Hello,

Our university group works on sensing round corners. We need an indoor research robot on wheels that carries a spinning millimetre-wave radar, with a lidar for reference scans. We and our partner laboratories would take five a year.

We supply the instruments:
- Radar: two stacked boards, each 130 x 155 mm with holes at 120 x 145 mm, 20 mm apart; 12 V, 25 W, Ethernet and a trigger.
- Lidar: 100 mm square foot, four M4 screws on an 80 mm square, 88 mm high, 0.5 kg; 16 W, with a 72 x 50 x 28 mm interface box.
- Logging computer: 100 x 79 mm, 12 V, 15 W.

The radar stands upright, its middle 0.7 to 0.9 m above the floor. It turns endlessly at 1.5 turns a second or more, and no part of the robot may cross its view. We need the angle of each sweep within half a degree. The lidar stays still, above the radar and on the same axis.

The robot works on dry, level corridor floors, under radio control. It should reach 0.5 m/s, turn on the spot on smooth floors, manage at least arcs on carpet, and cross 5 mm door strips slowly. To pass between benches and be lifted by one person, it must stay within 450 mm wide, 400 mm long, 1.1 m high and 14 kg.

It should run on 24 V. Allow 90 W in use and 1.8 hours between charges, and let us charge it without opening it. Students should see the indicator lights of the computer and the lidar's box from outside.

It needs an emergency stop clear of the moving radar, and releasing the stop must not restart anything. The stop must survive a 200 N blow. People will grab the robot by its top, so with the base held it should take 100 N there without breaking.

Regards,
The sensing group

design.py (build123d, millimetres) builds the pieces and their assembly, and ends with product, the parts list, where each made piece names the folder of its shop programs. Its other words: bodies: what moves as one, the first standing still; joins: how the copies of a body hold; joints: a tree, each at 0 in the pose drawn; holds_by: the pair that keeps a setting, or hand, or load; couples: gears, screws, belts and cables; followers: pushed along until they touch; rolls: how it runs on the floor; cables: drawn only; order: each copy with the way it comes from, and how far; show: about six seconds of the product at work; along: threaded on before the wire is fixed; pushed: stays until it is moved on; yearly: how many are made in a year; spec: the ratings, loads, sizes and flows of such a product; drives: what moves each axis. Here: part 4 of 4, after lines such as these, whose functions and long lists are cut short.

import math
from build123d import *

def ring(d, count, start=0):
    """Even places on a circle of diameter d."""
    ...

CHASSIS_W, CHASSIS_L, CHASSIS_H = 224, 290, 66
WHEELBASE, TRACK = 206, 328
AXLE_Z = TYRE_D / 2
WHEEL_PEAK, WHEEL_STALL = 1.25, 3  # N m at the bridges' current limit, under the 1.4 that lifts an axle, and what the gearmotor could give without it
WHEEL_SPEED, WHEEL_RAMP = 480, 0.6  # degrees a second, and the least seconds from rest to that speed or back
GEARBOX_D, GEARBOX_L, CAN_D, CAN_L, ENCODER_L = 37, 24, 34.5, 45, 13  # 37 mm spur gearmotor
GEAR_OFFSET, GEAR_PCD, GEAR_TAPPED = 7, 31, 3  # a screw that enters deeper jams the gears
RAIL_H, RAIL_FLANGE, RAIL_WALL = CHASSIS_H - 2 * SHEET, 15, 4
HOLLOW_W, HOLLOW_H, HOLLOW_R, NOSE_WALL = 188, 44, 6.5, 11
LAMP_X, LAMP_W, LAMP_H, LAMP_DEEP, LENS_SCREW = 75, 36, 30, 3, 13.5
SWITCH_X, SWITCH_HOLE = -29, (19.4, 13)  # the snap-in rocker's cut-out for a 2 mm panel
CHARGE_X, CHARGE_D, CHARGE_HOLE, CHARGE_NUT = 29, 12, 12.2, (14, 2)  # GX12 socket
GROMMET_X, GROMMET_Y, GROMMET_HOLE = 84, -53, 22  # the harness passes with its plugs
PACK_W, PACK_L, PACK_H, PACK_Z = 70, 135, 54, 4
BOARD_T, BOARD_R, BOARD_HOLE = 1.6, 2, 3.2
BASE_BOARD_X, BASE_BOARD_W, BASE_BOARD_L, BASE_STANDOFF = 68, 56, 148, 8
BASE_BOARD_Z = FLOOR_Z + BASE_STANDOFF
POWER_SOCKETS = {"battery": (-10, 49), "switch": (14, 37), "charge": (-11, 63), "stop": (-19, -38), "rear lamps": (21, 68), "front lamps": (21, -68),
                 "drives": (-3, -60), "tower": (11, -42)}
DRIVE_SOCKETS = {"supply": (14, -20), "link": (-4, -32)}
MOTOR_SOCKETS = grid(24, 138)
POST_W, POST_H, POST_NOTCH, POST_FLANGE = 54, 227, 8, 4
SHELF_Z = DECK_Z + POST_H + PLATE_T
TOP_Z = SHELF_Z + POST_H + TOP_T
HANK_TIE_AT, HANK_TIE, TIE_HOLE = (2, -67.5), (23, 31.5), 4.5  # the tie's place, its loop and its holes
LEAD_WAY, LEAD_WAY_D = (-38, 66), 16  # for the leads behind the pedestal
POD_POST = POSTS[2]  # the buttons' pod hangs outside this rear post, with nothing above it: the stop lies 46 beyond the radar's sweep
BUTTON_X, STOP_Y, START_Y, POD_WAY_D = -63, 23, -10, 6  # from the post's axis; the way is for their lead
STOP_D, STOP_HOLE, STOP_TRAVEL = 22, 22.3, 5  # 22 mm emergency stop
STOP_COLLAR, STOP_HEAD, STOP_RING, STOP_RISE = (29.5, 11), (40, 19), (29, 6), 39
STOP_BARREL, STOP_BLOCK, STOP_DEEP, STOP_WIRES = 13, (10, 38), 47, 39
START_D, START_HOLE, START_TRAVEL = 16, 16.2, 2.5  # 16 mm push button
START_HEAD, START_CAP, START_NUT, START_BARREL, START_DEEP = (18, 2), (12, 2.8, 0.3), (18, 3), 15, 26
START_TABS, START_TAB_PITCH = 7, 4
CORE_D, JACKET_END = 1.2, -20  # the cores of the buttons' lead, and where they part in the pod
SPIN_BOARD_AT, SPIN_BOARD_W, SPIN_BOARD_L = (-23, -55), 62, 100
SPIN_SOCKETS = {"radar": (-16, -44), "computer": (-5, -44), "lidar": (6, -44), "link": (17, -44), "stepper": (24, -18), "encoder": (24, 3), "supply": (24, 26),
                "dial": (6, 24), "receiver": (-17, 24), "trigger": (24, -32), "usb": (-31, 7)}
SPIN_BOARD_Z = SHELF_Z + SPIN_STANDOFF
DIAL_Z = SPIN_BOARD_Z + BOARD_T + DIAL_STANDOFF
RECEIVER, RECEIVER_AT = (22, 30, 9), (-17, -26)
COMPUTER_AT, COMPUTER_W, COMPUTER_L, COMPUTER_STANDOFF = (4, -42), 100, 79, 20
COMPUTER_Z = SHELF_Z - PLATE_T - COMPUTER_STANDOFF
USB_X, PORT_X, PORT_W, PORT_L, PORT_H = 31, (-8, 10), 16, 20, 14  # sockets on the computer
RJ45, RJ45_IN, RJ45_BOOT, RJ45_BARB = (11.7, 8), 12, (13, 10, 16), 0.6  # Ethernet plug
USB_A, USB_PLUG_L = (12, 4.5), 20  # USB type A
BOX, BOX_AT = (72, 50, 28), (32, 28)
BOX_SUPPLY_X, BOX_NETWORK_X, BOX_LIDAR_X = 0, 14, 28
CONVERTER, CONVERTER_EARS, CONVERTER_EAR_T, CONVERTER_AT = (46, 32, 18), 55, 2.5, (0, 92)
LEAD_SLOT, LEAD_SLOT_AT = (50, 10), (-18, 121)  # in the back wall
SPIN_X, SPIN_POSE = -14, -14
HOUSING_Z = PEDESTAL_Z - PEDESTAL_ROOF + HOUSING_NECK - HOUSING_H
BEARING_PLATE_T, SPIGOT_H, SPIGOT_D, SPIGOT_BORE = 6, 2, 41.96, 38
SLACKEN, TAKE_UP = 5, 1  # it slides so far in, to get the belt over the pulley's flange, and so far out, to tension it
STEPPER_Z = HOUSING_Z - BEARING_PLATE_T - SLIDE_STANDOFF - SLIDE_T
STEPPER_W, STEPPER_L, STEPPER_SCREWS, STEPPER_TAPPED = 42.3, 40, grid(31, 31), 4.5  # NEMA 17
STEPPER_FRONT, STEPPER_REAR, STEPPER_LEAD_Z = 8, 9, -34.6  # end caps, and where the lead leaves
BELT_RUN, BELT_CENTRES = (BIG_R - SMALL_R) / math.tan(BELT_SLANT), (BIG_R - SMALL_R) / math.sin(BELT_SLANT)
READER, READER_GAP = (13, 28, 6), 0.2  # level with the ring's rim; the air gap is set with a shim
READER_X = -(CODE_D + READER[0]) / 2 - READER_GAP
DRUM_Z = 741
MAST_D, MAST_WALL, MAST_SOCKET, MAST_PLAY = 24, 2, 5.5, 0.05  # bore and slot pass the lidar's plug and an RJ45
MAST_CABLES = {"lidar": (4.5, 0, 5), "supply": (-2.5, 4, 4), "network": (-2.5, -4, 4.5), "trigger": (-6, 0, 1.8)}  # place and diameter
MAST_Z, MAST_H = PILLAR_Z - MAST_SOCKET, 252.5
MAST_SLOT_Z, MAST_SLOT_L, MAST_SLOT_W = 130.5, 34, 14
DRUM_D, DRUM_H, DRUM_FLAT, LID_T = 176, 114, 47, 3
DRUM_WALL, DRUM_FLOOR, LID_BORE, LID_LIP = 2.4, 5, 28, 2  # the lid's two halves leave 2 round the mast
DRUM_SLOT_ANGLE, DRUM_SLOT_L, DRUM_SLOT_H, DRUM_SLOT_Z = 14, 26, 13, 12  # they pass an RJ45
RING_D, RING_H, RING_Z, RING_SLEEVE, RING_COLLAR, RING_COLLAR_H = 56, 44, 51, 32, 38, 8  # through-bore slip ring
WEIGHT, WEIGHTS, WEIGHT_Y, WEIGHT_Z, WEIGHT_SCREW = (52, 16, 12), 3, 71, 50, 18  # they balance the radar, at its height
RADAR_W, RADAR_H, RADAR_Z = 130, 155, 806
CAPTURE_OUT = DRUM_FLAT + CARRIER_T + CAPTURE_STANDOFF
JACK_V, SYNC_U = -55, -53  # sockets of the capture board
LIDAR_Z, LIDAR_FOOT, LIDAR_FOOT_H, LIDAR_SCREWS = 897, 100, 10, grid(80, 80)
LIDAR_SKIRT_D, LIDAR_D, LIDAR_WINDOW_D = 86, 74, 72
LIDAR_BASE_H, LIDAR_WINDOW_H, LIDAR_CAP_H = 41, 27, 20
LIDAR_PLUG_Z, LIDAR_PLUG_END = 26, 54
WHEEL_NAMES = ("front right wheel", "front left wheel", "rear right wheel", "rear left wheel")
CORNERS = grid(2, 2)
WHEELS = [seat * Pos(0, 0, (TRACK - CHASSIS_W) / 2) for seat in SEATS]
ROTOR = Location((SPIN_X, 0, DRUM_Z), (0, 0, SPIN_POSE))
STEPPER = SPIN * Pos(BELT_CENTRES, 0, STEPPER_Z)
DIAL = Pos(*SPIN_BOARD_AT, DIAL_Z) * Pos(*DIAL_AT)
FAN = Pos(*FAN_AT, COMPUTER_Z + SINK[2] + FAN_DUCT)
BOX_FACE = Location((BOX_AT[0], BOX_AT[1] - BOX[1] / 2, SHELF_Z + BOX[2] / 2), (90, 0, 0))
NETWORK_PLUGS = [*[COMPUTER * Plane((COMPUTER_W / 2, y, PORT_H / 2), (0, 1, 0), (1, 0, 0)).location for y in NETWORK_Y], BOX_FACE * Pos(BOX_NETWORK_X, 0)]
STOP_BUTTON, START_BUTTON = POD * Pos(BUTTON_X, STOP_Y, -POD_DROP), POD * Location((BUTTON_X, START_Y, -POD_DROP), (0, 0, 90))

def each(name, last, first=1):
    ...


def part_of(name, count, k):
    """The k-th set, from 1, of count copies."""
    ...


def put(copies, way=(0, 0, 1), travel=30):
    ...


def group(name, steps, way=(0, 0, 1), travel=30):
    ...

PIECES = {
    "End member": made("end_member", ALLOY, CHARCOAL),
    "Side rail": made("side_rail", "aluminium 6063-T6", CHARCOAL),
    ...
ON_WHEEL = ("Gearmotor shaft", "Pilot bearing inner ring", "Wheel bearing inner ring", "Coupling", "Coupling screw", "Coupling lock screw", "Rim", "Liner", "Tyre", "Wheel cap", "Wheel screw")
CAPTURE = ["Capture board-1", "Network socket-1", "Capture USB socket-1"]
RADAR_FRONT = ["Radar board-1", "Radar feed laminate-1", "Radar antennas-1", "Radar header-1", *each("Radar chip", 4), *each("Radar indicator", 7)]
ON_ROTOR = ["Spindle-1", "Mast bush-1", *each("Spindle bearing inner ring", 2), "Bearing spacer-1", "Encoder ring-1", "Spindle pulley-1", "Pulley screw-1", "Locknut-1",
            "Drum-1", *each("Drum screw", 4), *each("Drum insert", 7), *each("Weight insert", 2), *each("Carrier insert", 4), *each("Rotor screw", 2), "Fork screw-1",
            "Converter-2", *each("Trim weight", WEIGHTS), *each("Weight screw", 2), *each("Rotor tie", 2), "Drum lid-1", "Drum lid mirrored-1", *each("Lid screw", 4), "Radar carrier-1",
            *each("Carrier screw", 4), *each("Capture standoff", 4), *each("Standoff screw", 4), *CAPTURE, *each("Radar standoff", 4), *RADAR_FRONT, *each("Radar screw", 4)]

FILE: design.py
# Not listed as joins: screws and locknut go in with medium threadlocker, or, next to acrylic, with a nylon patch or ring
# Acrylic bears 10 MPa for good: the tower's screws take 0.3 N m, those of the standoffs 0.1 and the pedestal's 0.8
JOINS = [
    *[[copy, host, "press"] for copies, host in (
        (each("Deck nut", 8) + each("Hatch nut", 2), "Deck-1"), (each("Clinch standoff", 8), "Floor-1"), (["Mast bush-1"], "Spindle-1"), (["Cable grip-1"], "Motor plate-1")) for copy in copies],
    *[[copy, host, "press"] for copies, host in (  # knurled inserts, melted in and not pressed cold
        (each("Tray insert", 4), "Battery tray-1"), (each("Pedestal insert", 4), "Pedestal-1"), (each("Drum insert", 7) + each("Weight insert", 2) + each("Carrier insert", 4), "Drum-1"),
        (each("Mount insert", 4), "Lidar mount-1")) for copy in copies],
    *[[f"{a}-{k}", f"{b}-{k}", how] for k in range(1, 5) for a, b, how in (
        ("Pilot bearing inner ring", "Coupling", "press"), ("Wheel bearing inner ring", "Coupling", "press"), ("Tyre", "Rim", "glue"), ("Liner", "Rim", "glue"))],
    *[[f"Lamp-{k}", f"End member-{(k + 1) // 2}", "glue"] for k in range(1, 5)],
    *[[copy, "Deck-1", "snap"] for copy in each("Grommet", 2)],
    *[[copy, "Battery-1", "tie"] for copy in each("Strap", 2)],  # closed by hook and loop
    *[[copy, "Drum-1", "tie"] for copy in each("Rotor tie", 2)],
    ["Hank tie-1", "Top plate-1", "tie"],
    ["Main switch-1", "Rear panel-1", "snap"],
    ["Knob-1", "Speed dial shaft-1", "press"],  # pushed on by hand: a spring clip in the knob grips the flat
    ["Receiver-1", "Dial plate-1", "glue"],  # by double-sided tape
    ["USB plug-1", "Computer sockets-1", "press"],  # held by the socket's springs, and pulled out by hand
    *[[copy, host, "snap"] for copy, host in zip(each("Network plug", 3), ("Computer sockets-1", "Computer sockets-1", "Lidar interface-1"))],
    ["Computer sockets-1", "Computer-1", "solder"],
    *[[copy, "Capture board-1", "solder"] for copy in CAPTURE[1:]],
    *[[copy, "Radar board-1", "solder"] for copy in ("Radar header-1", *each("Radar chip", 4), *each("Radar indicator", 7))],
    *[[copy, "Radar board-1", "glue"] for copy in ("Radar feed laminate-1", "Radar antennas-1")],  # layers of the bought board
    ["Lidar mount-1", "Mast-1", "clamp"],
]

BELOW, FRONT, BACK = (0, 0, -1), (0, -1, 0), (0, 1, 0)
RADAR_WAY = (math.sin(math.radians(SPIN_POSE)), -math.cos(math.radians(SPIN_POSE)), 0)


def wheel_drive_steps(k):
    sx, sy = CORNERS[k - 1]
    out = (sx, 0, 0)
    return [put([f"Gearmotor-{k}", f"Gearmotor shaft-{k}"], (-sx, 0, 0)), put(part_of("Gearmotor screw", 4, k), out),
            *group(f"seat {k}", [put(f"Coupling-{k}"), *[put([f"{name} bearing outer ring-{k}", f"{name} bearing inner ring-{k}"], (-sx, 0, 0), 40) for name in ("Wheel", "Pilot")],
                                 put(f"Coupling lock screw-{k}", (0, 0, sx * sy), 10), put(f"Bearing seat-{k}", (-sx, 0, 0), 40), put(f"Retainer-{k}", out)], out),
            put(part_of("Seat screw", 3, k), out, 50), put(f"Coupling screw-{k}", (0, sy, 0))]


def wheel_steps(k):
    out = (CORNERS[k - 1][0], 0, 0)
    return [put([f"{name}-{k}" for name in ("Rim", "Liner", "Tyre")], out, 80), put(f"Wheel cap-{k}", out, 50), put(f"Wheel screw-{k}", out, 60)]


def end_steps(k, out):
    return [put(f"End member-{k}"), put(part_of("Lamp", 2, k), (0, -out[1], 0)), put(part_of("Lamp lens", 2, k), out), put(part_of("Lens screw", 4, k), out)]


def at_corner(name, k):
    """The copies at the k-th corner, from 0, of the four posts."""
    return [f"{name}-{4 * post + k + 1}" for post in range(4)]


def into_notches(name, drop):
    """Each screw comes sideways into its post's notch, and then down it to the flange."""
    return [{"put": at_corner(name, k), "path": [[0, 0, drop], [0, POST_NOTCH * sy, 0], [0, 0, 80]]} for k, (_, sy) in enumerate(CORNERS)]


def into_traps(name):
    return [put(at_corner(name, k), (sx * math.sqrt(0.5), sy * math.sqrt(0.5), 0), 12) for k, (sx, sy) in enumerate(CORNERS)]


ORDER = [
    put("Side rail-1"), *wheel_drive_steps(1), *wheel_drive_steps(3),
    *group("front end", [*end_steps(1, FRONT), put("Front panel-1", FRONT), put(each("Panel screw", 6), FRONT)], FRONT),
    *group("rear end", [*end_steps(2, BACK), *group("rear panel", [
        put("Rear panel-1"), put("Main switch-1", BACK), put("Charge socket-1", FRONT), put("Socket nut-1", BACK)], BACK, 40), put(each("Panel screw", 12, 7), BACK)], BACK, 40),
    put(part_of("Frame screw", 4, 1), (-1, 0, 0)),
    *group("left side", [put("Side rail-2"), *wheel_drive_steps(2), *wheel_drive_steps(4)], (1, 0, 0), 120),
    put(part_of("Frame screw", 4, 2), (1, 0, 0)),
    *group("floor", [put("Floor-1"), put(each("Clinch standoff", 8), BELOW), put(["Drive board-1", "Power board-1"]), put(each("Board screw", 8)),
                     *group("tray", [put("Battery tray-1"), put(each("Tray insert", 4), BELOW)]), put(each("Tray screw", 4), BELOW)], BELOW, 70),
    put(each("Floor screw", 8), BELOW),
    *group("deck", [put("Deck-1"), put(each("Deck nut", 8) + each("Hatch nut", 2), BELOW), put(each("Grommet", 2))]),
    put("Battery-1", travel=70), {"put": each("Strap", 2), "in_place": "threaded"}, put("Hatch-1"), put(each("Thumb screw", 2)),
    put(each("Post", 4)), *into_notches("Foot screw", 11), *into_traps("Shelf nut"),
    *group("shelf", [put("Shelf-1"), put(each("Spin board standoff", 4) + ["Converter-1"]), put(["Lidar interface-1", "Lidar interface socket-1"]), put(each("Instrument screw", 6), BELOW),
                     put(each("Converter screw", 2), BELOW), put(each("Converter nut", 2)), put(each("Computer standoff", 4), BELOW), put(each("Instrument screw", 10, 7)),
                     put(["Computer-1", "Computer sockets-1", "Computer fan-1", "Computer fan rotor-1"], BELOW), put(each("Computer screw", 4), BELOW),
                     put(["USB plug-1", "Network plug-3"], FRONT, 15), put(each("Network plug", 2), (1, 0, 0)),
                     put("Spin board-1"), put(each("Dial standoff", 4)),
                     *group("dial", [put("Dial plate-1"), put(["Speed dial-1", "Speed dial shaft-1"], BELOW), put("Speed dial nut-1"), put("Knob-1"), put("Receiver-1", BELOW)]),
                     put(each("Dial plate screw", 4))]),
    put(each("Post", 8, 5)), *into_notches("Shelf screw", 21), *into_traps("Top nut"),

    *group("top", [
        put("Spindle housing-1"), *group("spindle", [put("Spindle-1"), put("Mast bush-1")], travel=110), put("Wave washer-1", BELOW, 100),
        put(["Spindle bearing outer ring-1", "Spindle bearing inner ring-1"], BELOW, 100), put("Bearing spacer-1", BELOW, 100),
        put(["Spindle bearing outer ring-2", "Spindle bearing inner ring-2"], BELOW, 60), put("Bearing plate-1", BELOW, 50), put(each("Bearing plate screw", 3), BELOW),
        put(["Encoder ring-1", "Encoder reader-1"], BELOW, 50), put(each("Reader screw", 2), BELOW), put("Spindle pulley-1", BELOW), put("Locknut-1", BELOW), put("Pulley screw-1", (-RADAR_WAY[1], RADAR_WAY[0], 0), 8),
        {"put": ["Belt-1"], "in_place": "wound"},  # endless: laid over the pulley before the mast closes the way
        put(each("Pillar", 4) + each("Slide standoff", 4), BELOW),
        *group("mast", [put("Motor plate-1"), put("Mast-1"), put("Mast screw-1", (-1, 0, 0), 10), put("Cable grip-1", BELOW, 10)], BELOW, 270),
        put(each("Pillar screw", 4), BELOW, 60),
        {"group": "stepper", "steps": [put(["Stepper-1", "Stepper stator-1", "Stepper shaft-1"]), put("Stepper slide-1"), put(each("Stepper screw", 4)), put("Motor pulley-1"), put("Pulley screw-2", BACK, 8)]},
        # Both spans lie open: fingers lay the loop round the motor's pulley, the jack screw tensions it, the slide's screws lock it, and the guard goes on last
        {"put": ["@stepper"], "path": [[-SLACKEN, 0, 0], [0, 0, -40]]}, put("Jack nut-1", (-1, 0, 0)), put("Jack screw-1", (-1, 0, 0), 70), put(each("Slide screw", 4), BELOW, 50),
        *[step for k, way in ((1, (1, 0, 0)), (2, (-1, 0, 0))) for step in (put(f"Belt guard-{k}", way, 60), put(part_of("Guard screw", 2, k), way))],
        *group("pedestal", [put("Pedestal-1"), put(each("Pedestal insert", 4), BELOW)], travel=320),
        put(each("Roof screw", 4)), put(each("Housing screw", 2), FRONT),
        put("Top plate-1", BELOW, 50), put(each("Pedestal screw", 4), BELOW)], travel=60),
    *group("stop pod", [put("Stop pod-1"), put(["Start button body-1", "Start button cap-1"], travel=40), put("Start button nut-1", BELOW, 60),
                        put(["Stop button body-1", "Stop button head-1"]), put("Stop button nut-1", BELOW, 60), put("Stop button contacts-1", BELOW, 60)], (-1, 0, 0), 70),
    put(each("Top screw", 12) + each("Stop pod screw", 4)), {"put": ["Hank tie-1"], "in_place": "tied"},
    *group("drum", [put("Drum-1"), put(each("Drum insert", 7) + each("Weight insert", 2), travel=120), put(each("Carrier insert", 4), RADAR_WAY),
                    *[put(copy, travel=120) for copy in ("Converter-2", *each("Trim weight", WEIGHTS))], put(each("Rotor screw", 2) + each("Weight screw", 2) + ["Fork screw-1"], travel=120)], travel=160),
    put(each("Drum screw", 4), travel=120),
    put(["Slip ring sleeve-1", "Slip ring housing-1"], travel=110), put("Slip ring screw-1", RADAR_WAY, 45), {"put": each("Rotor tie", 2), "in_place": "tied"},
    *group("carrier", [put("Radar carrier-1"), put(each("Capture standoff", 4), RADAR_WAY), put(each("Standoff screw", 4), [-part for part in RADAR_WAY])], RADAR_WAY),
    put(each("Carrier screw", 4), RADAR_WAY),
    put(CAPTURE, RADAR_WAY), put(each("Radar standoff", 4), RADAR_WAY), put(RADAR_FRONT, RADAR_WAY), put(each("Radar screw", 4), RADAR_WAY),
    *group("lidar mount", [put("Lidar mount-1"), put(each("Mount insert", 4))]), put("Clamp washer-2", (1, 0, 0)), put("Clamp screw-1", (1, 0, 0)),
    put("Clamp washer-1", (-1, 0, 0)), put("Clamp nut-1", (-1, 0, 0), 10),
    put(["Lidar base-1", "Lidar window-1", "Lidar turret-1", "Lidar cap-1", "Lidar plug-1"]), put(each("Lidar screw", 4)),
    *[{"put": [half], "path": [[0, 0, LID_LIP + 0.5], [-out * RADAR_WAY[1], out * RADAR_WAY[0], 0]]} for half, out in (("Drum lid-1", DRUM_D), ("Drum lid mirrored-1", -DRUM_D))],
    put(each("Lid screw", 4)),
    put("Bumper-1", FRONT), put(part_of("Bumper screw", 4, 1), FRONT), put("Bumper-2", BACK), put(part_of("Bumper screw", 4, 2), BACK),
    *[step for k in range(1, 5) for step in wheel_steps(k)],
]


def cable(d, colour, corners, sweep=80, body="frame"):
    """A lead along straight legs, each corner rounded as widely as its legs allow, up to the radius sweep."""
    points = [(ROTOR * Pos(corner)).position if body == "rotor" else Vector(corner) for corner in corners]
    legs = [b - a for a, b in zip(points, points[1:])]
    ways = [leg.normalized() for leg in legs]
    turns = [0, *[math.tan(math.radians(a.get_angle(b)) / 2) for a, b in zip(ways, ways[1:])], 0]
    room = [leg.length / max(a + b, 0.001) for leg, a, b in zip(legs, turns, turns[1:])]
    stations = [(points[0], ways[0])]
    for k in range(1, len(legs)):
        reach = turns[k] * min(sweep, room[k - 1], room[k])
        stations += [(points[k] - ways[k - 1] * reach, ways[k - 1]), (points[k] + ways[k] * reach, ways[k])]
    stations.append((points[-1], ways[-1]))
    kept = [here for here, after in zip(stations, stations[1:]) if (after[0] - here[0]).length > 0.5] + stations[-1:]
    return {"d": d, "finish": f"{colour} rubber", "through": [[body, list(point), list(way)] for point, way in kept]}


def plug(board, socket, high, aside=0):
    """From a socket on a board straight up to the height high."""
    x, y = board[0] + socket[0] + aside, board[1] + socket[1]
    return [(x, y, board[2] + BOARD_T), (x, y, high)]


def power_plug(name, high, aside=0):
    return plug((BASE_BOARD_X, 0, BASE_BOARD_Z), POWER_SOCKETS[name], high, aside)


def drive_plug(socket, high, aside=0):
    return plug((-BASE_BOARD_X, 0, BASE_BOARD_Z), socket, high, aside)


def spin_plug(name, high, aside=0):
    return plug((*SPIN_BOARD_AT, SPIN_BOARD_Z), SPIN_SOCKETS[name], high, aside)


def motor_lead(sx, sy, socket):
    y, inner, high = sy * (WHEELBASE / 2 - GEAR_OFFSET), sx * (CHASSIS_W / 2 - RAIL_WALL - GEARBOX_L - CAN_L - ENCODER_L), AXLE_Z + 3 + 3 * sx
    return cable(3, "grey", [(inner, y, AXLE_Z), (sx * 13, y, AXLE_Z), (sx * 13 - 5, sy * 73, high), (socket[0] - BASE_BOARD_X, sy * 73, high), drive_plug(socket, high)[0]], 14)


def lamp_leads(sy, socket):
    """Out from pin 1 to the anode of the lamp at +x, across to the other, and back to pin 2."""
    tip, behind = sy * (CHASSIS_L / 2 - NOSE_WALL - 5), sy * 122

    def onto(x):
        return [(x, behind, AXLE_Z), (x, tip, AXLE_Z)]

    return [cable(1.6, "red", [*power_plug(socket, 93, -1.2), (LAMP_X + 1, sy * 114, 93), *onto(LAMP_X + 1)], 10),
            cable(1.6, "black", [*onto(LAMP_X - 1)[::-1], (50, behind, 86), (-50, behind, 86), *onto(1 - LAMP_X)], 10),
            cable(1.6, "black", [*power_plug(socket, 90, 1.2), (LAMP_X - 4, sy * 108, 90), (50, behind, 88), (-52, behind, 88), *onto(-1 - LAMP_X)], 10)]


def hank(k):
    """The k-th turn of the spare cable that hangs under the top plate."""
    return [(84, -16 + 3 * k, 541 - 4 * k), (80, -57 + k, 546 - 4 * k), (HANK_TIE_AT[0], HANK_TIE_AT[1] - 12 + 4 * k, 558 - 3 * k), (-48 + 6 * k, -60 + 3 * k, 545 - 3 * k), (-76 + 8 * k, -54 + 4 * k, 508),
            (-60 + 7 * k, -50 + 5 * k, 472 + k), (-20 + 3 * k, -42 + 5 * k, 484), (-14 + 2 * k, -34 + 4 * k, 530 - 2 * k)]


def in_mast(name, z):
    x, y, _ = MAST_CABLES[name]
    return SPIN_X + x, y, z


def up_the_mast(name, start):
    """From below through the mast and its slot to the slip ring's still side."""
    x, y, slot = SPIN_X - (MAST_D + RING_COLLAR) / 4, MAST_CABLES[name][1], MAST_Z + MAST_SLOT_Z
    return [in_mast(name, start), in_mast(name, slot - 14), (x, y, slot + 10), (x, y, DRUM_Z + RING_Z - RING_COLLAR_H)]


def through_top(dx, dy, high):
    """Up through the top plate behind the pedestal."""
    return [(LEAD_WAY[0] + dx, LEAD_WAY[1] + dy, z) for z in (TOP_Z - 29, high)]


def network_lead(k, long):
    """Out of the k-th Ethernet plug, from 0, and straight on."""
    return [tuple((NETWORK_PLUGS[k] * Pos(0, 0, RJ45_BOOT[2] + out)).position) for out in (0, long)]


def in_pod(x, y, z=0):
    """Beside the line of the buttons, along the post's y, and above the stop's terminals."""
    return POD_POST[0] + BUTTON_X + x, POD_POST[1] + y, STOP_Z + z


def pod_cores():
    """The six cores of the buttons' lead: one to each end of either block of the stop, and one to each outer tab of the start button."""
    block, terminal, tip = STOP_BLOCK[0] / 2, STOP_BLOCK[1] / 2 - 6, STOP_WIRES - START_DEEP - START_TABS

    def near(s):
        return [(s * block, -1), (s * block, STOP_Y - terminal)]

    def far(s):
        return [(s * 15, -4, -3), (s * 15, 48), (s * block, 48), (s * block, STOP_Y + terminal)]

    def tab(s):
        return [(0, START_Y + s * START_TAB_PITCH, z) for z in (0, tip)]

    cores = (("white", 4, far(1)), ("green", 8, near(1)), ("brown", 6, tab(1)), ("pink", 1.7, tab(-1)), ("yellow", 3, far(-1)), ("grey", 8, near(-1)))  # colour, straight run, way
    return [cable(CORE_D, colour, [in_pod(*corner) for corner in ((block + x, JACKET_END, z), (block + x, JACKET_END + run, z), *way)], 10)
            for (x, z), (colour, run, way) in zip(ring(2 * CORE_D, len(cores)), cores)]


def at_slot(side, r, z=DRUM_SLOT_Z):
    """On the line through a cable slot of the drum, r from the axis."""
    return side * r * math.cos(math.radians(DRUM_SLOT_ANGLE)), -r * math.sin(math.radians(DRUM_SLOT_ANGLE)), z


PORT_Z = COMPUTER_Z + PORT_H / 2
_, BOX_FRONT, BOX_Z = BOX_FACE.position
CONVERTER_FRONT, CONVERTER_Z = CONVERTER_AT[1] - CONVERTER[1] / 2, SHELF_Z + CONVERTER[2] / 2
STEPPER_LEAD = (SPIN_X + BELT_CENTRES + STEPPER_W / 2, 0, STEPPER_Z + STEPPER_LEAD_Z)
READER_LEAD = (SPIN_X + READER_X - 4.5, READER[1] / 2, HOUSING_Z - BEARING_PLATE_T - READER[2] / 2)
SLOT_Z = TOP_Z + LEAD_SLOT_AT[1]
STOP_Z = STOP_BUTTON.position.Z - STOP_WIRES
SOCKET_Y, SOCKET_Z = 7 - CAPTURE_OUT, RADAR_Z - DRUM_Z + JACK_V
SYNC_Z = RADAR_Z - DRUM_Z + RADAR_H / 2 + 6

# Rails
#   Pack, 24 V (21 to 29.4), 7.8 A peak: XT60, 10 A fuse and the main switch, which carries everything. The charge socket joins ahead of the switch, by a 2.6 A fuse and a diode, so its pins are dead.
#   Instruments, 24 V, 3 A: by a 5 A fuse, in the tower harness; it stays on after a stop. The spin board splits it into three fused outlets, and a 0.5 A fuse feeds the drive board's controller.
#   Armed, 24 V, 4.7 A peak: through two force-guided 6 A relays in series, each held through one of the stop button's contacts.
#     Only the start button pulls them in, through 10 ohm that charges the capacitors first, and only if the first relay has really opened. Switching on, or releasing the stop, starts nothing.
#   Drives, 3.3 A peak: from Armed by a 5 A fuse to the drive board. Spin, 1.35 A: from Armed by a 2 A fuse, in the tower harness.
#   12 V, 3 A: one converter on the shelf for the computer, and one in the drum for the radar. 5 V, 1 A: a regulator for up to 42 V each on drive and spin board.
# Loads
#   Four gearmotors: half a DRV8814 each, limited to 0.83 A (WHEEL_PEAK) and ramped (WHEEL_RAMP); a six-core lead carries motor and encoder.
#     No brakes, and no winding is ever shorted: the bridges brake with reversed current, limited to 0.59 A, which is 0.9 N m and stops the robot from full speed in 7 cm.
#     When stopped or switched off the motors work into 22 ohm behind the second relay's break contact, with 0.35 N m at most.
#     A six-axis inertial sensor stops them at a lean of 4 degrees, before the bumpers' feet land at 4.9, or at a bump of 0.2 g beyond the ramp. The lean is the gyro's, zeroed at rest and trimmed over 2 s
#     by the accelerometer less the encoders' acceleration: a full start reads as 1.5 degrees at most, even with no help from the encoders.
#   Stepper, 1.7 A a phase: DRV8825 on the spin board, set to 1.35 A, which is 1 N m at the rotor; four-core lead. Spindle encoder, speed dial and radio receiver: a lead each to the spin board.
#     If the encoder falls a degree behind the steps, the controller switches the driver off, and a rotor that has met something turns freely.
#   Both controllers sense their motor rail; after a stop they wait for the dial and the stick to pass through zero.
#   Stop and start button: a six-core lead from the power board, under the top plate to their pod.
#     Pins 1 and 3 (white, green) go to one break contact of the stop, 4 and 5 (yellow, grey) to the other, and 2 and 6 (brown, pink) to the start button's make contact.
#   Radar, 25 W: outlet, Ethernet and the trigger, which the spin board fires at set angles of the encoder, up the mast and through the slip ring.
#   Lidar, 16 W: outlet to its interface box, its own cable up the mast, Ethernet to the computer.
#   Computer, 15 W, with its own fan: white USB lead to the spin board, and the thin serial link on from there to the drive board. Lamps: two in series at each end, from the power board.
CABLES = [
    *[cable(3.5, colour, [(PACK_W / 2, y, 90), (power_plug("battery", 90, aside)[0][0], y, 90), *power_plug("battery", 90, aside)[::-1]], 14) for colour, y, aside in (("black", 22, -3.6), ("red", 16, 3.6))],
    *[cable(2.5, "red", [(aside * 1.75 - SWITCH_X, CHASSIS_L / 2 - 17, AXLE_Z), (aside * 1.75 - SWITCH_X, 119.5, AXLE_Z), (aside * 1.75 - SWITCH_X, 113, 95), (70 + aside, 92 + aside, 96),
                         (92 + aside, 62, 94), (92 + aside, 40, 84), *power_plug("switch", 66, aside)[::-1]], 12) for aside in (-2, 2)],
    *[cable(2, colour, [(aside - CHARGE_X, CHASSIS_L / 2 - 12, AXLE_Z), (aside - CHARGE_X, 120, AXLE_Z), (aside - CHARGE_X, 110, 95 + aside / 2), (44, 88 + aside, 92 + aside), *power_plug("charge", 88, aside)[::-1]], 12)
      for colour, aside in (("black", -2.7), ("red", 2.7))],
    cable(5, "black", [*power_plug("drives", 87), (40, -78, 87), (-54, -78, 87), *drive_plug(DRIVE_SOCKETS["supply"], 87)[::-1]], 18),
    *[motor_lead(sx, sy, (-x, y)) for (sx, sy), (x, y) in zip(CORNERS, MOTOR_SOCKETS)],
    *lamp_leads(-1, "front lamps"), *lamp_leads(1, "rear lamps"),
    # Tower harness, stop circuit and serial link
    cable(5, "black", [*power_plug("tower", 62), (GROMMET_X + 4, GROMMET_Y - 1, 88), (GROMMET_X + 4, GROMMET_Y - 1, 372), *spin_plug("supply", 372)[::-1]], 22),
    cable(4.5, "black", [*power_plug("stop", 72), (GROMMET_X - 3, GROMMET_Y - 4, 76), (GROMMET_X - 3, GROMMET_Y - 4, 400), (88, -24, 450), (76, 36, 500), (44, 44, 550), (-96, 44, 550),
                         in_pod(STOP_BLOCK[0] / 2, -75), in_pod(STOP_BLOCK[0] / 2, JACKET_END)], 25),
    *pod_cores(),
    cable(2.5, "light grey", [*spin_plug("link", 360), (-12, -126, 356), (-22, -130, 307), (-34, -102, 236), (-48, -70, 192), (-GROMMET_X, GROMMET_Y, 150), (-GROMMET_X, GROMMET_Y, 88),
                              *drive_plug(DRIVE_SOCKETS["link"], 66)[::-1]]),
    # Computer: USB, 24 V to its converter and 12 V back
    cable(4, "white", [(COMPUTER_AT[0] + USB_X, COMPUTER_AT[1] - COMPUTER_L / 2 - USB_PLUG_L, PORT_Z), (COMPUTER_AT[0] + USB_X, -128, PORT_Z), (50, -132, 272), (20, -112, 206), (-32, -72, 190),
                       (-80, -44, 212), (-GROMMET_X, GROMMET_Y + 5, 300), (-GROMMET_X, GROMMET_Y + 5, 353), (SPIN_BOARD_AT[0] + SPIN_SOCKETS["usb"][0], SPIN_BOARD_AT[1] + SPIN_SOCKETS["usb"][1], 353)], 60),
    *[cable(2, colour, [*spin_plug("computer", 364 + aside, -aside), (24, -88, 364 + aside), (46, -40, 340 + aside), (100, -30, 339 + aside), (150, -26, 342 + aside), (176, -4, 331 + aside), (135, 18, 332 + aside),
                        (104, 22, 340 + aside), (80, 60, 341 + aside), (12 + aside, 60, CONVERTER_Z + aside), (12 + aside, CONVERTER_FRONT, CONVERTER_Z + aside)])
      for colour, aside in (("black", -1.1), ("red", 1.1))],
    cable(2.5, "red", [(-12, CONVERTER_FRONT, CONVERTER_Z), (-12, 56, CONVERTER_Z), (-44.4, 20, 338.5), (-44.4, -134, 338.5), (-44, -134, 312), (-28, -112, 300), (-24, -100, COMPUTER_Z - 1),
                       (-24, COMPUTER_AT[1] - COMPUTER_L / 2, COMPUTER_Z - 1)], 20),
    # Spin drive: stepper and encoder, whose leads lie round the pedestal's back, dial and receiver
    cable(3.5, "black", [*spin_plug("stepper", 358), (42, -58, 385), (66, -54, 420), (64, -50, 490), (30, 20, 506), *through_top(3.5, -1, 597), (20, 60, 603), (52, 58, 613), (76, 44, 635), (86, 8, 635),
                         (76, 0, STEPPER_LEAD[2]), STEPPER_LEAD], 25),
    cable(3.5, "black", [*spin_plug("encoder", 364), (54, -38, 364), (80, -18, 420), (70, 22, 484), (14, 38, 494), *through_top(-1, -3, 595), (-8, 53, 663), (0, 46, SLOT_Z + 2), (-24, 35.5, SLOT_Z + 2),
                         (-24, 35.5, READER_LEAD[2]), (READER_LEAD[0], 36.5, READER_LEAD[2]), READER_LEAD], 25),
    cable(2, "white", [*spin_plug("dial", DIAL_Z - 3), (DIAL.position.X, DIAL.position.Y + 16, DIAL_Z - 3)], 15),
    cable(2, "white", [*spin_plug("receiver", DIAL_Z - 4), (SPIN_BOARD_AT[0] + RECEIVER_AT[0], SPIN_BOARD_AT[1] + RECEIVER_AT[1] + RECEIVER[1] / 2, DIAL_Z - 4)], 15),
    # Lidar: supply of its box, its own cable, and Ethernet to the computer
    cable(3, "black", [*spin_plug("lidar", 359), (BOX_AT[0] + BOX_SUPPLY_X, -94, 360), (BOX_AT[0] + BOX_SUPPLY_X, -20, BOX_Z), (BOX_AT[0] + BOX_SUPPLY_X, BOX_FRONT, BOX_Z)], 15),
    cable(MAST_CABLES["lidar"][2], "black", [(SPIN_X, LIDAR_D / 2 - 3, LIDAR_Z + LIDAR_PLUG_Z), (SPIN_X, 70.5, LIDAR_Z + LIDAR_PLUG_Z), (SPIN_X, 70.5, LIDAR_Z - 5), (SPIN_X, -2, LIDAR_Z - 5), (SPIN_X, -2, 876),
                                             (SPIN_X, -2, 853), in_mast("lidar", 823), in_mast("lidar", 538), *[corner for k in range(4) for corner in hank(k)], (BOX_AT[0] + BOX_LIDAR_X, -18, 522),
                                             (BOX_AT[0] + BOX_LIDAR_X, -18, BOX_Z), (BOX_AT[0] + BOX_LIDAR_X, BOX_FRONT, BOX_Z)], 60),
    cable(5, "black", [*network_lead(2, 24), (70, 12, 464), (75, -16, 496), *hank(4)[1:4], (-60, -29, 501), (0, -24, 462), (38, -30, 452), (108, -35, 410), (133, -35, 362), (134, -35, 328),
                       (104, -40, 314), *network_lead(0, 12)[::-1]]),
    # Radar: supply, Ethernet and trigger to the slip ring, and on from it in the rotor
    cable(MAST_CABLES["supply"][2], "black", [*spin_plug("radar", 370), (11, -72, 372), (42, -50, 395), (76, -46, 440), (70, -30, 505), *up_the_mast("supply", 520)], 40),
    cable(MAST_CABLES["network"][2], "black", [*network_lead(1, 12), (108, -10, 306), (144, -10, 336), (154, -10, 398), (135, -10, 480), (102, -14, 548), (37, -39, 547), *up_the_mast("network", 535)]),
    cable(MAST_CABLES["trigger"][2], "white", [*spin_plug("trigger", 354), (44, -62, 372), (73, -61, 420), (60, -58, 484), (24, 34, 506), *through_top(-5, 2, 585), (-25, 46, 681), (-25, 44, SLOT_Z),
                                               (-39, 36.5, SLOT_Z), (-39, 39, 663), (-36, 37, 607), *up_the_mast("trigger", 607)], 15),
    cable(3, "black", [(RING_D / 2, 0, 85), (46, 0, 85), (46, 38, 55), (46, 38, 16), (CONVERTER[0] / 2, 38, 16)], 15, "rotor"),
    cable(3, "white", [(-CONVERTER[0] / 2, 38, 16), (-44, 38, 16), at_slot(-1, 52, DRUM_SLOT_Z - 0.5), at_slot(-1, 97, DRUM_SLOT_Z - 0.5), (-82, SOCKET_Y, SOCKET_Z), (-RADAR_W / 2, SOCKET_Y, SOCKET_Z)], 15, "rotor"),
    cable(4, "black", [at_slot(1, RING_D / 2, 65), at_slot(1, 50, 65), at_slot(1, 50), at_slot(1, 103), (100, SOCKET_Y, SOCKET_Z), (RADAR_W / 2 + 16, SOCKET_Y, SOCKET_Z)], 18, "rotor"),
    cable(MAST_CABLES["trigger"][2], "white", [at_slot(-1, RING_D / 2, 65), at_slot(-1, 50, 65), at_slot(-1, 50, DRUM_SLOT_Z + 1.3), at_slot(-1, 96, DRUM_SLOT_Z + 1.3), (-78, -54, 24), (SYNC_U, -53, 50),
                                               (SYNC_U, -51.5, SYNC_Z), (SYNC_U, 7 - CAPTURE_OUT, SYNC_Z)], 12, "rotor"),
]

SPIN_AXIS = {"at": [SPIN_X, 0, DRUM_Z], "axis": [0, 0, 1]}
product = {
    "name": "Radar sensing mobile robot",
    "yearly": 5,  # a laboratory builds a few, for itself and its partners
    "pieces": PIECES,
    "bodies": {
        "frame": [],
        **{name: [f"{piece}-{k}" for piece in ON_WHEEL] for k, name in enumerate(WHEEL_NAMES, 1)},
        "rotor": ON_ROTOR,
        "slip ring": ["Slip ring housing-1"],
        "stepper rotor": ["Stepper shaft-1", "Motor pulley-1", "Pulley screw-2"],
        "lidar turret": ["Lidar turret-1"],
        "dial": ["Speed dial shaft-1", "Knob-1"],
        "fan": ["Computer fan rotor-1"],
        "stop button": ["Stop button head-1"],
        "start button": ["Start button cap-1"],
    },
    "joins": JOINS,
    "joints": [
        *[{"name": name, "type": "hinge", "on": "frame", "moves": name, "at": list(place.position), "axis": [1, 0, 0]} for name, place in zip(WHEEL_NAMES, WHEELS)],
        {"name": "radar spin", "type": "hinge", "on": "frame", "moves": "rotor", **SPIN_AXIS},
        {"name": "slip ring", "type": "hinge", "on": "frame", "moves": "slip ring", **SPIN_AXIS},
        {"name": "stepper", "type": "hinge", "on": "frame", "moves": "stepper rotor", "at": list(STEPPER.position), "axis": [0, 0, 1]},
        {"name": "lidar scan", "type": "hinge", "on": "frame", "moves": "lidar turret", "at": [SPIN_X, 0, LIDAR_Z + LIDAR_BASE_H], "axis": [0, 0, 1]},
        {"name": "speed dial", "type": "hinge", "on": "frame", "moves": "dial", "at": list(DIAL.position), "axis": [0, 0, -1], "range": [-150, 150], "holds_by": ["Speed dial shaft-1", "Speed dial-1"]},
        {"name": "fan", "type": "hinge", "on": "frame", "moves": "fan", "at": list(FAN.position), "axis": BELOW},
        {"name": "stop", "type": "slide", "on": "frame", "moves": "stop button", "at": list(STOP_BUTTON.position), "axis": BELOW, "range": [0, STOP_TRAVEL], "holds_by": ["Stop button head-1", "Stop button body-1"]},
        {"name": "start", "type": "slide", "on": "frame", "moves": "start button", "at": list(START_BUTTON.position), "axis": BELOW, "range": [0, START_TRAVEL], "holds_by": ["Start button cap-1", "Start button body-1"]},
    ],
    "couples": [{"follows": "stepper", "drive": "radar spin", "between": ["Motor pulley-1", "Spindle pulley-1"], "belt": "Belt-1"}],
    "followers": [{"joint": "slip ring", "between": ["Slip ring housing-1", "Fork screw-1"], "pushed": True}],
    "drives": [
        *[{"joint": name, "by": [f"Gearmotor-{k}", f"Gearmotor shaft-{k}"], "rated": 1, "peak": WHEEL_PEAK, "speed": WHEEL_SPEED, "ramp": WHEEL_RAMP} for k, name in enumerate(WHEEL_NAMES, 1)],
        {"joint": "radar spin", "by": ["Stepper-1", "Stepper shaft-1"], "rated": 0.5, "peak": 1, "speed": 720},
        {"joint": "lidar scan", "by": ["Lidar base-1", "Lidar turret-1"], "rated": 0.01, "peak": 0.02, "speed": 3600},
        {"joint": "fan", "by": ["Computer fan-1", "Computer fan rotor-1"], "rated": 0.0003, "peak": 0.0005, "speed": 36000},
    ],
    "rolls": {"along": FRONT, "wheels": [[name, f"Tyre-{k}"] for k, name in enumerate(WHEEL_NAMES, 1)]},
    "cables": CABLES,
    "order": ORDER,
    "show": [
        {"move": {"start": START_TRAVEL, "fan": 300}, "seconds": 0.3},
        {"move": {"start": 0, "speed dial": 120, "radar spin": 180, "lidar scan": 900, "fan": 1300}, "seconds": 1},
        {"light": True, "seconds": 0.3},
        {"move": {"roll": 500, "radar spin": 900, "lidar scan": 4500, "fan": 3800}, "seconds": 2.5, "steady": True},
        {"move": {"radar spin": 1260, "lidar scan": 6300, "fan": 5000}, "seconds": 1.2, "steady": True},
        {"move": {"roll": 0, "radar spin": 1800, "lidar scan": 9000, "fan": 7000}, "seconds": 2, "steady": True},
    ],
    "spec": {
        "grams": 12500,
        "volts": 24, "watts": 90, "run_hours": 1.8,
        "loads": [*[{"joint": name, "newton_metres": WHEEL_STALL} for name in WHEEL_NAMES], {"joint": "radar spin", "newton_metres": 1},
                  {"on": "Lidar cap-1", "newtons": 100, "way": [0, 1, 0], "at": [SPIN_X, -LIDAR_D / 2, LIDAR_Z + LIDAR_BASE_H + LIDAR_WINDOW_H]},  # peak torques, a hand's push at the top, and its blow on the stop
                  {"on": "Stop button body-1", "newtons": 200, "way": BELOW, "at": list((STOP_BUTTON * Pos(0, 0, STOP_COLLAR[1])).position)}],
    },
}
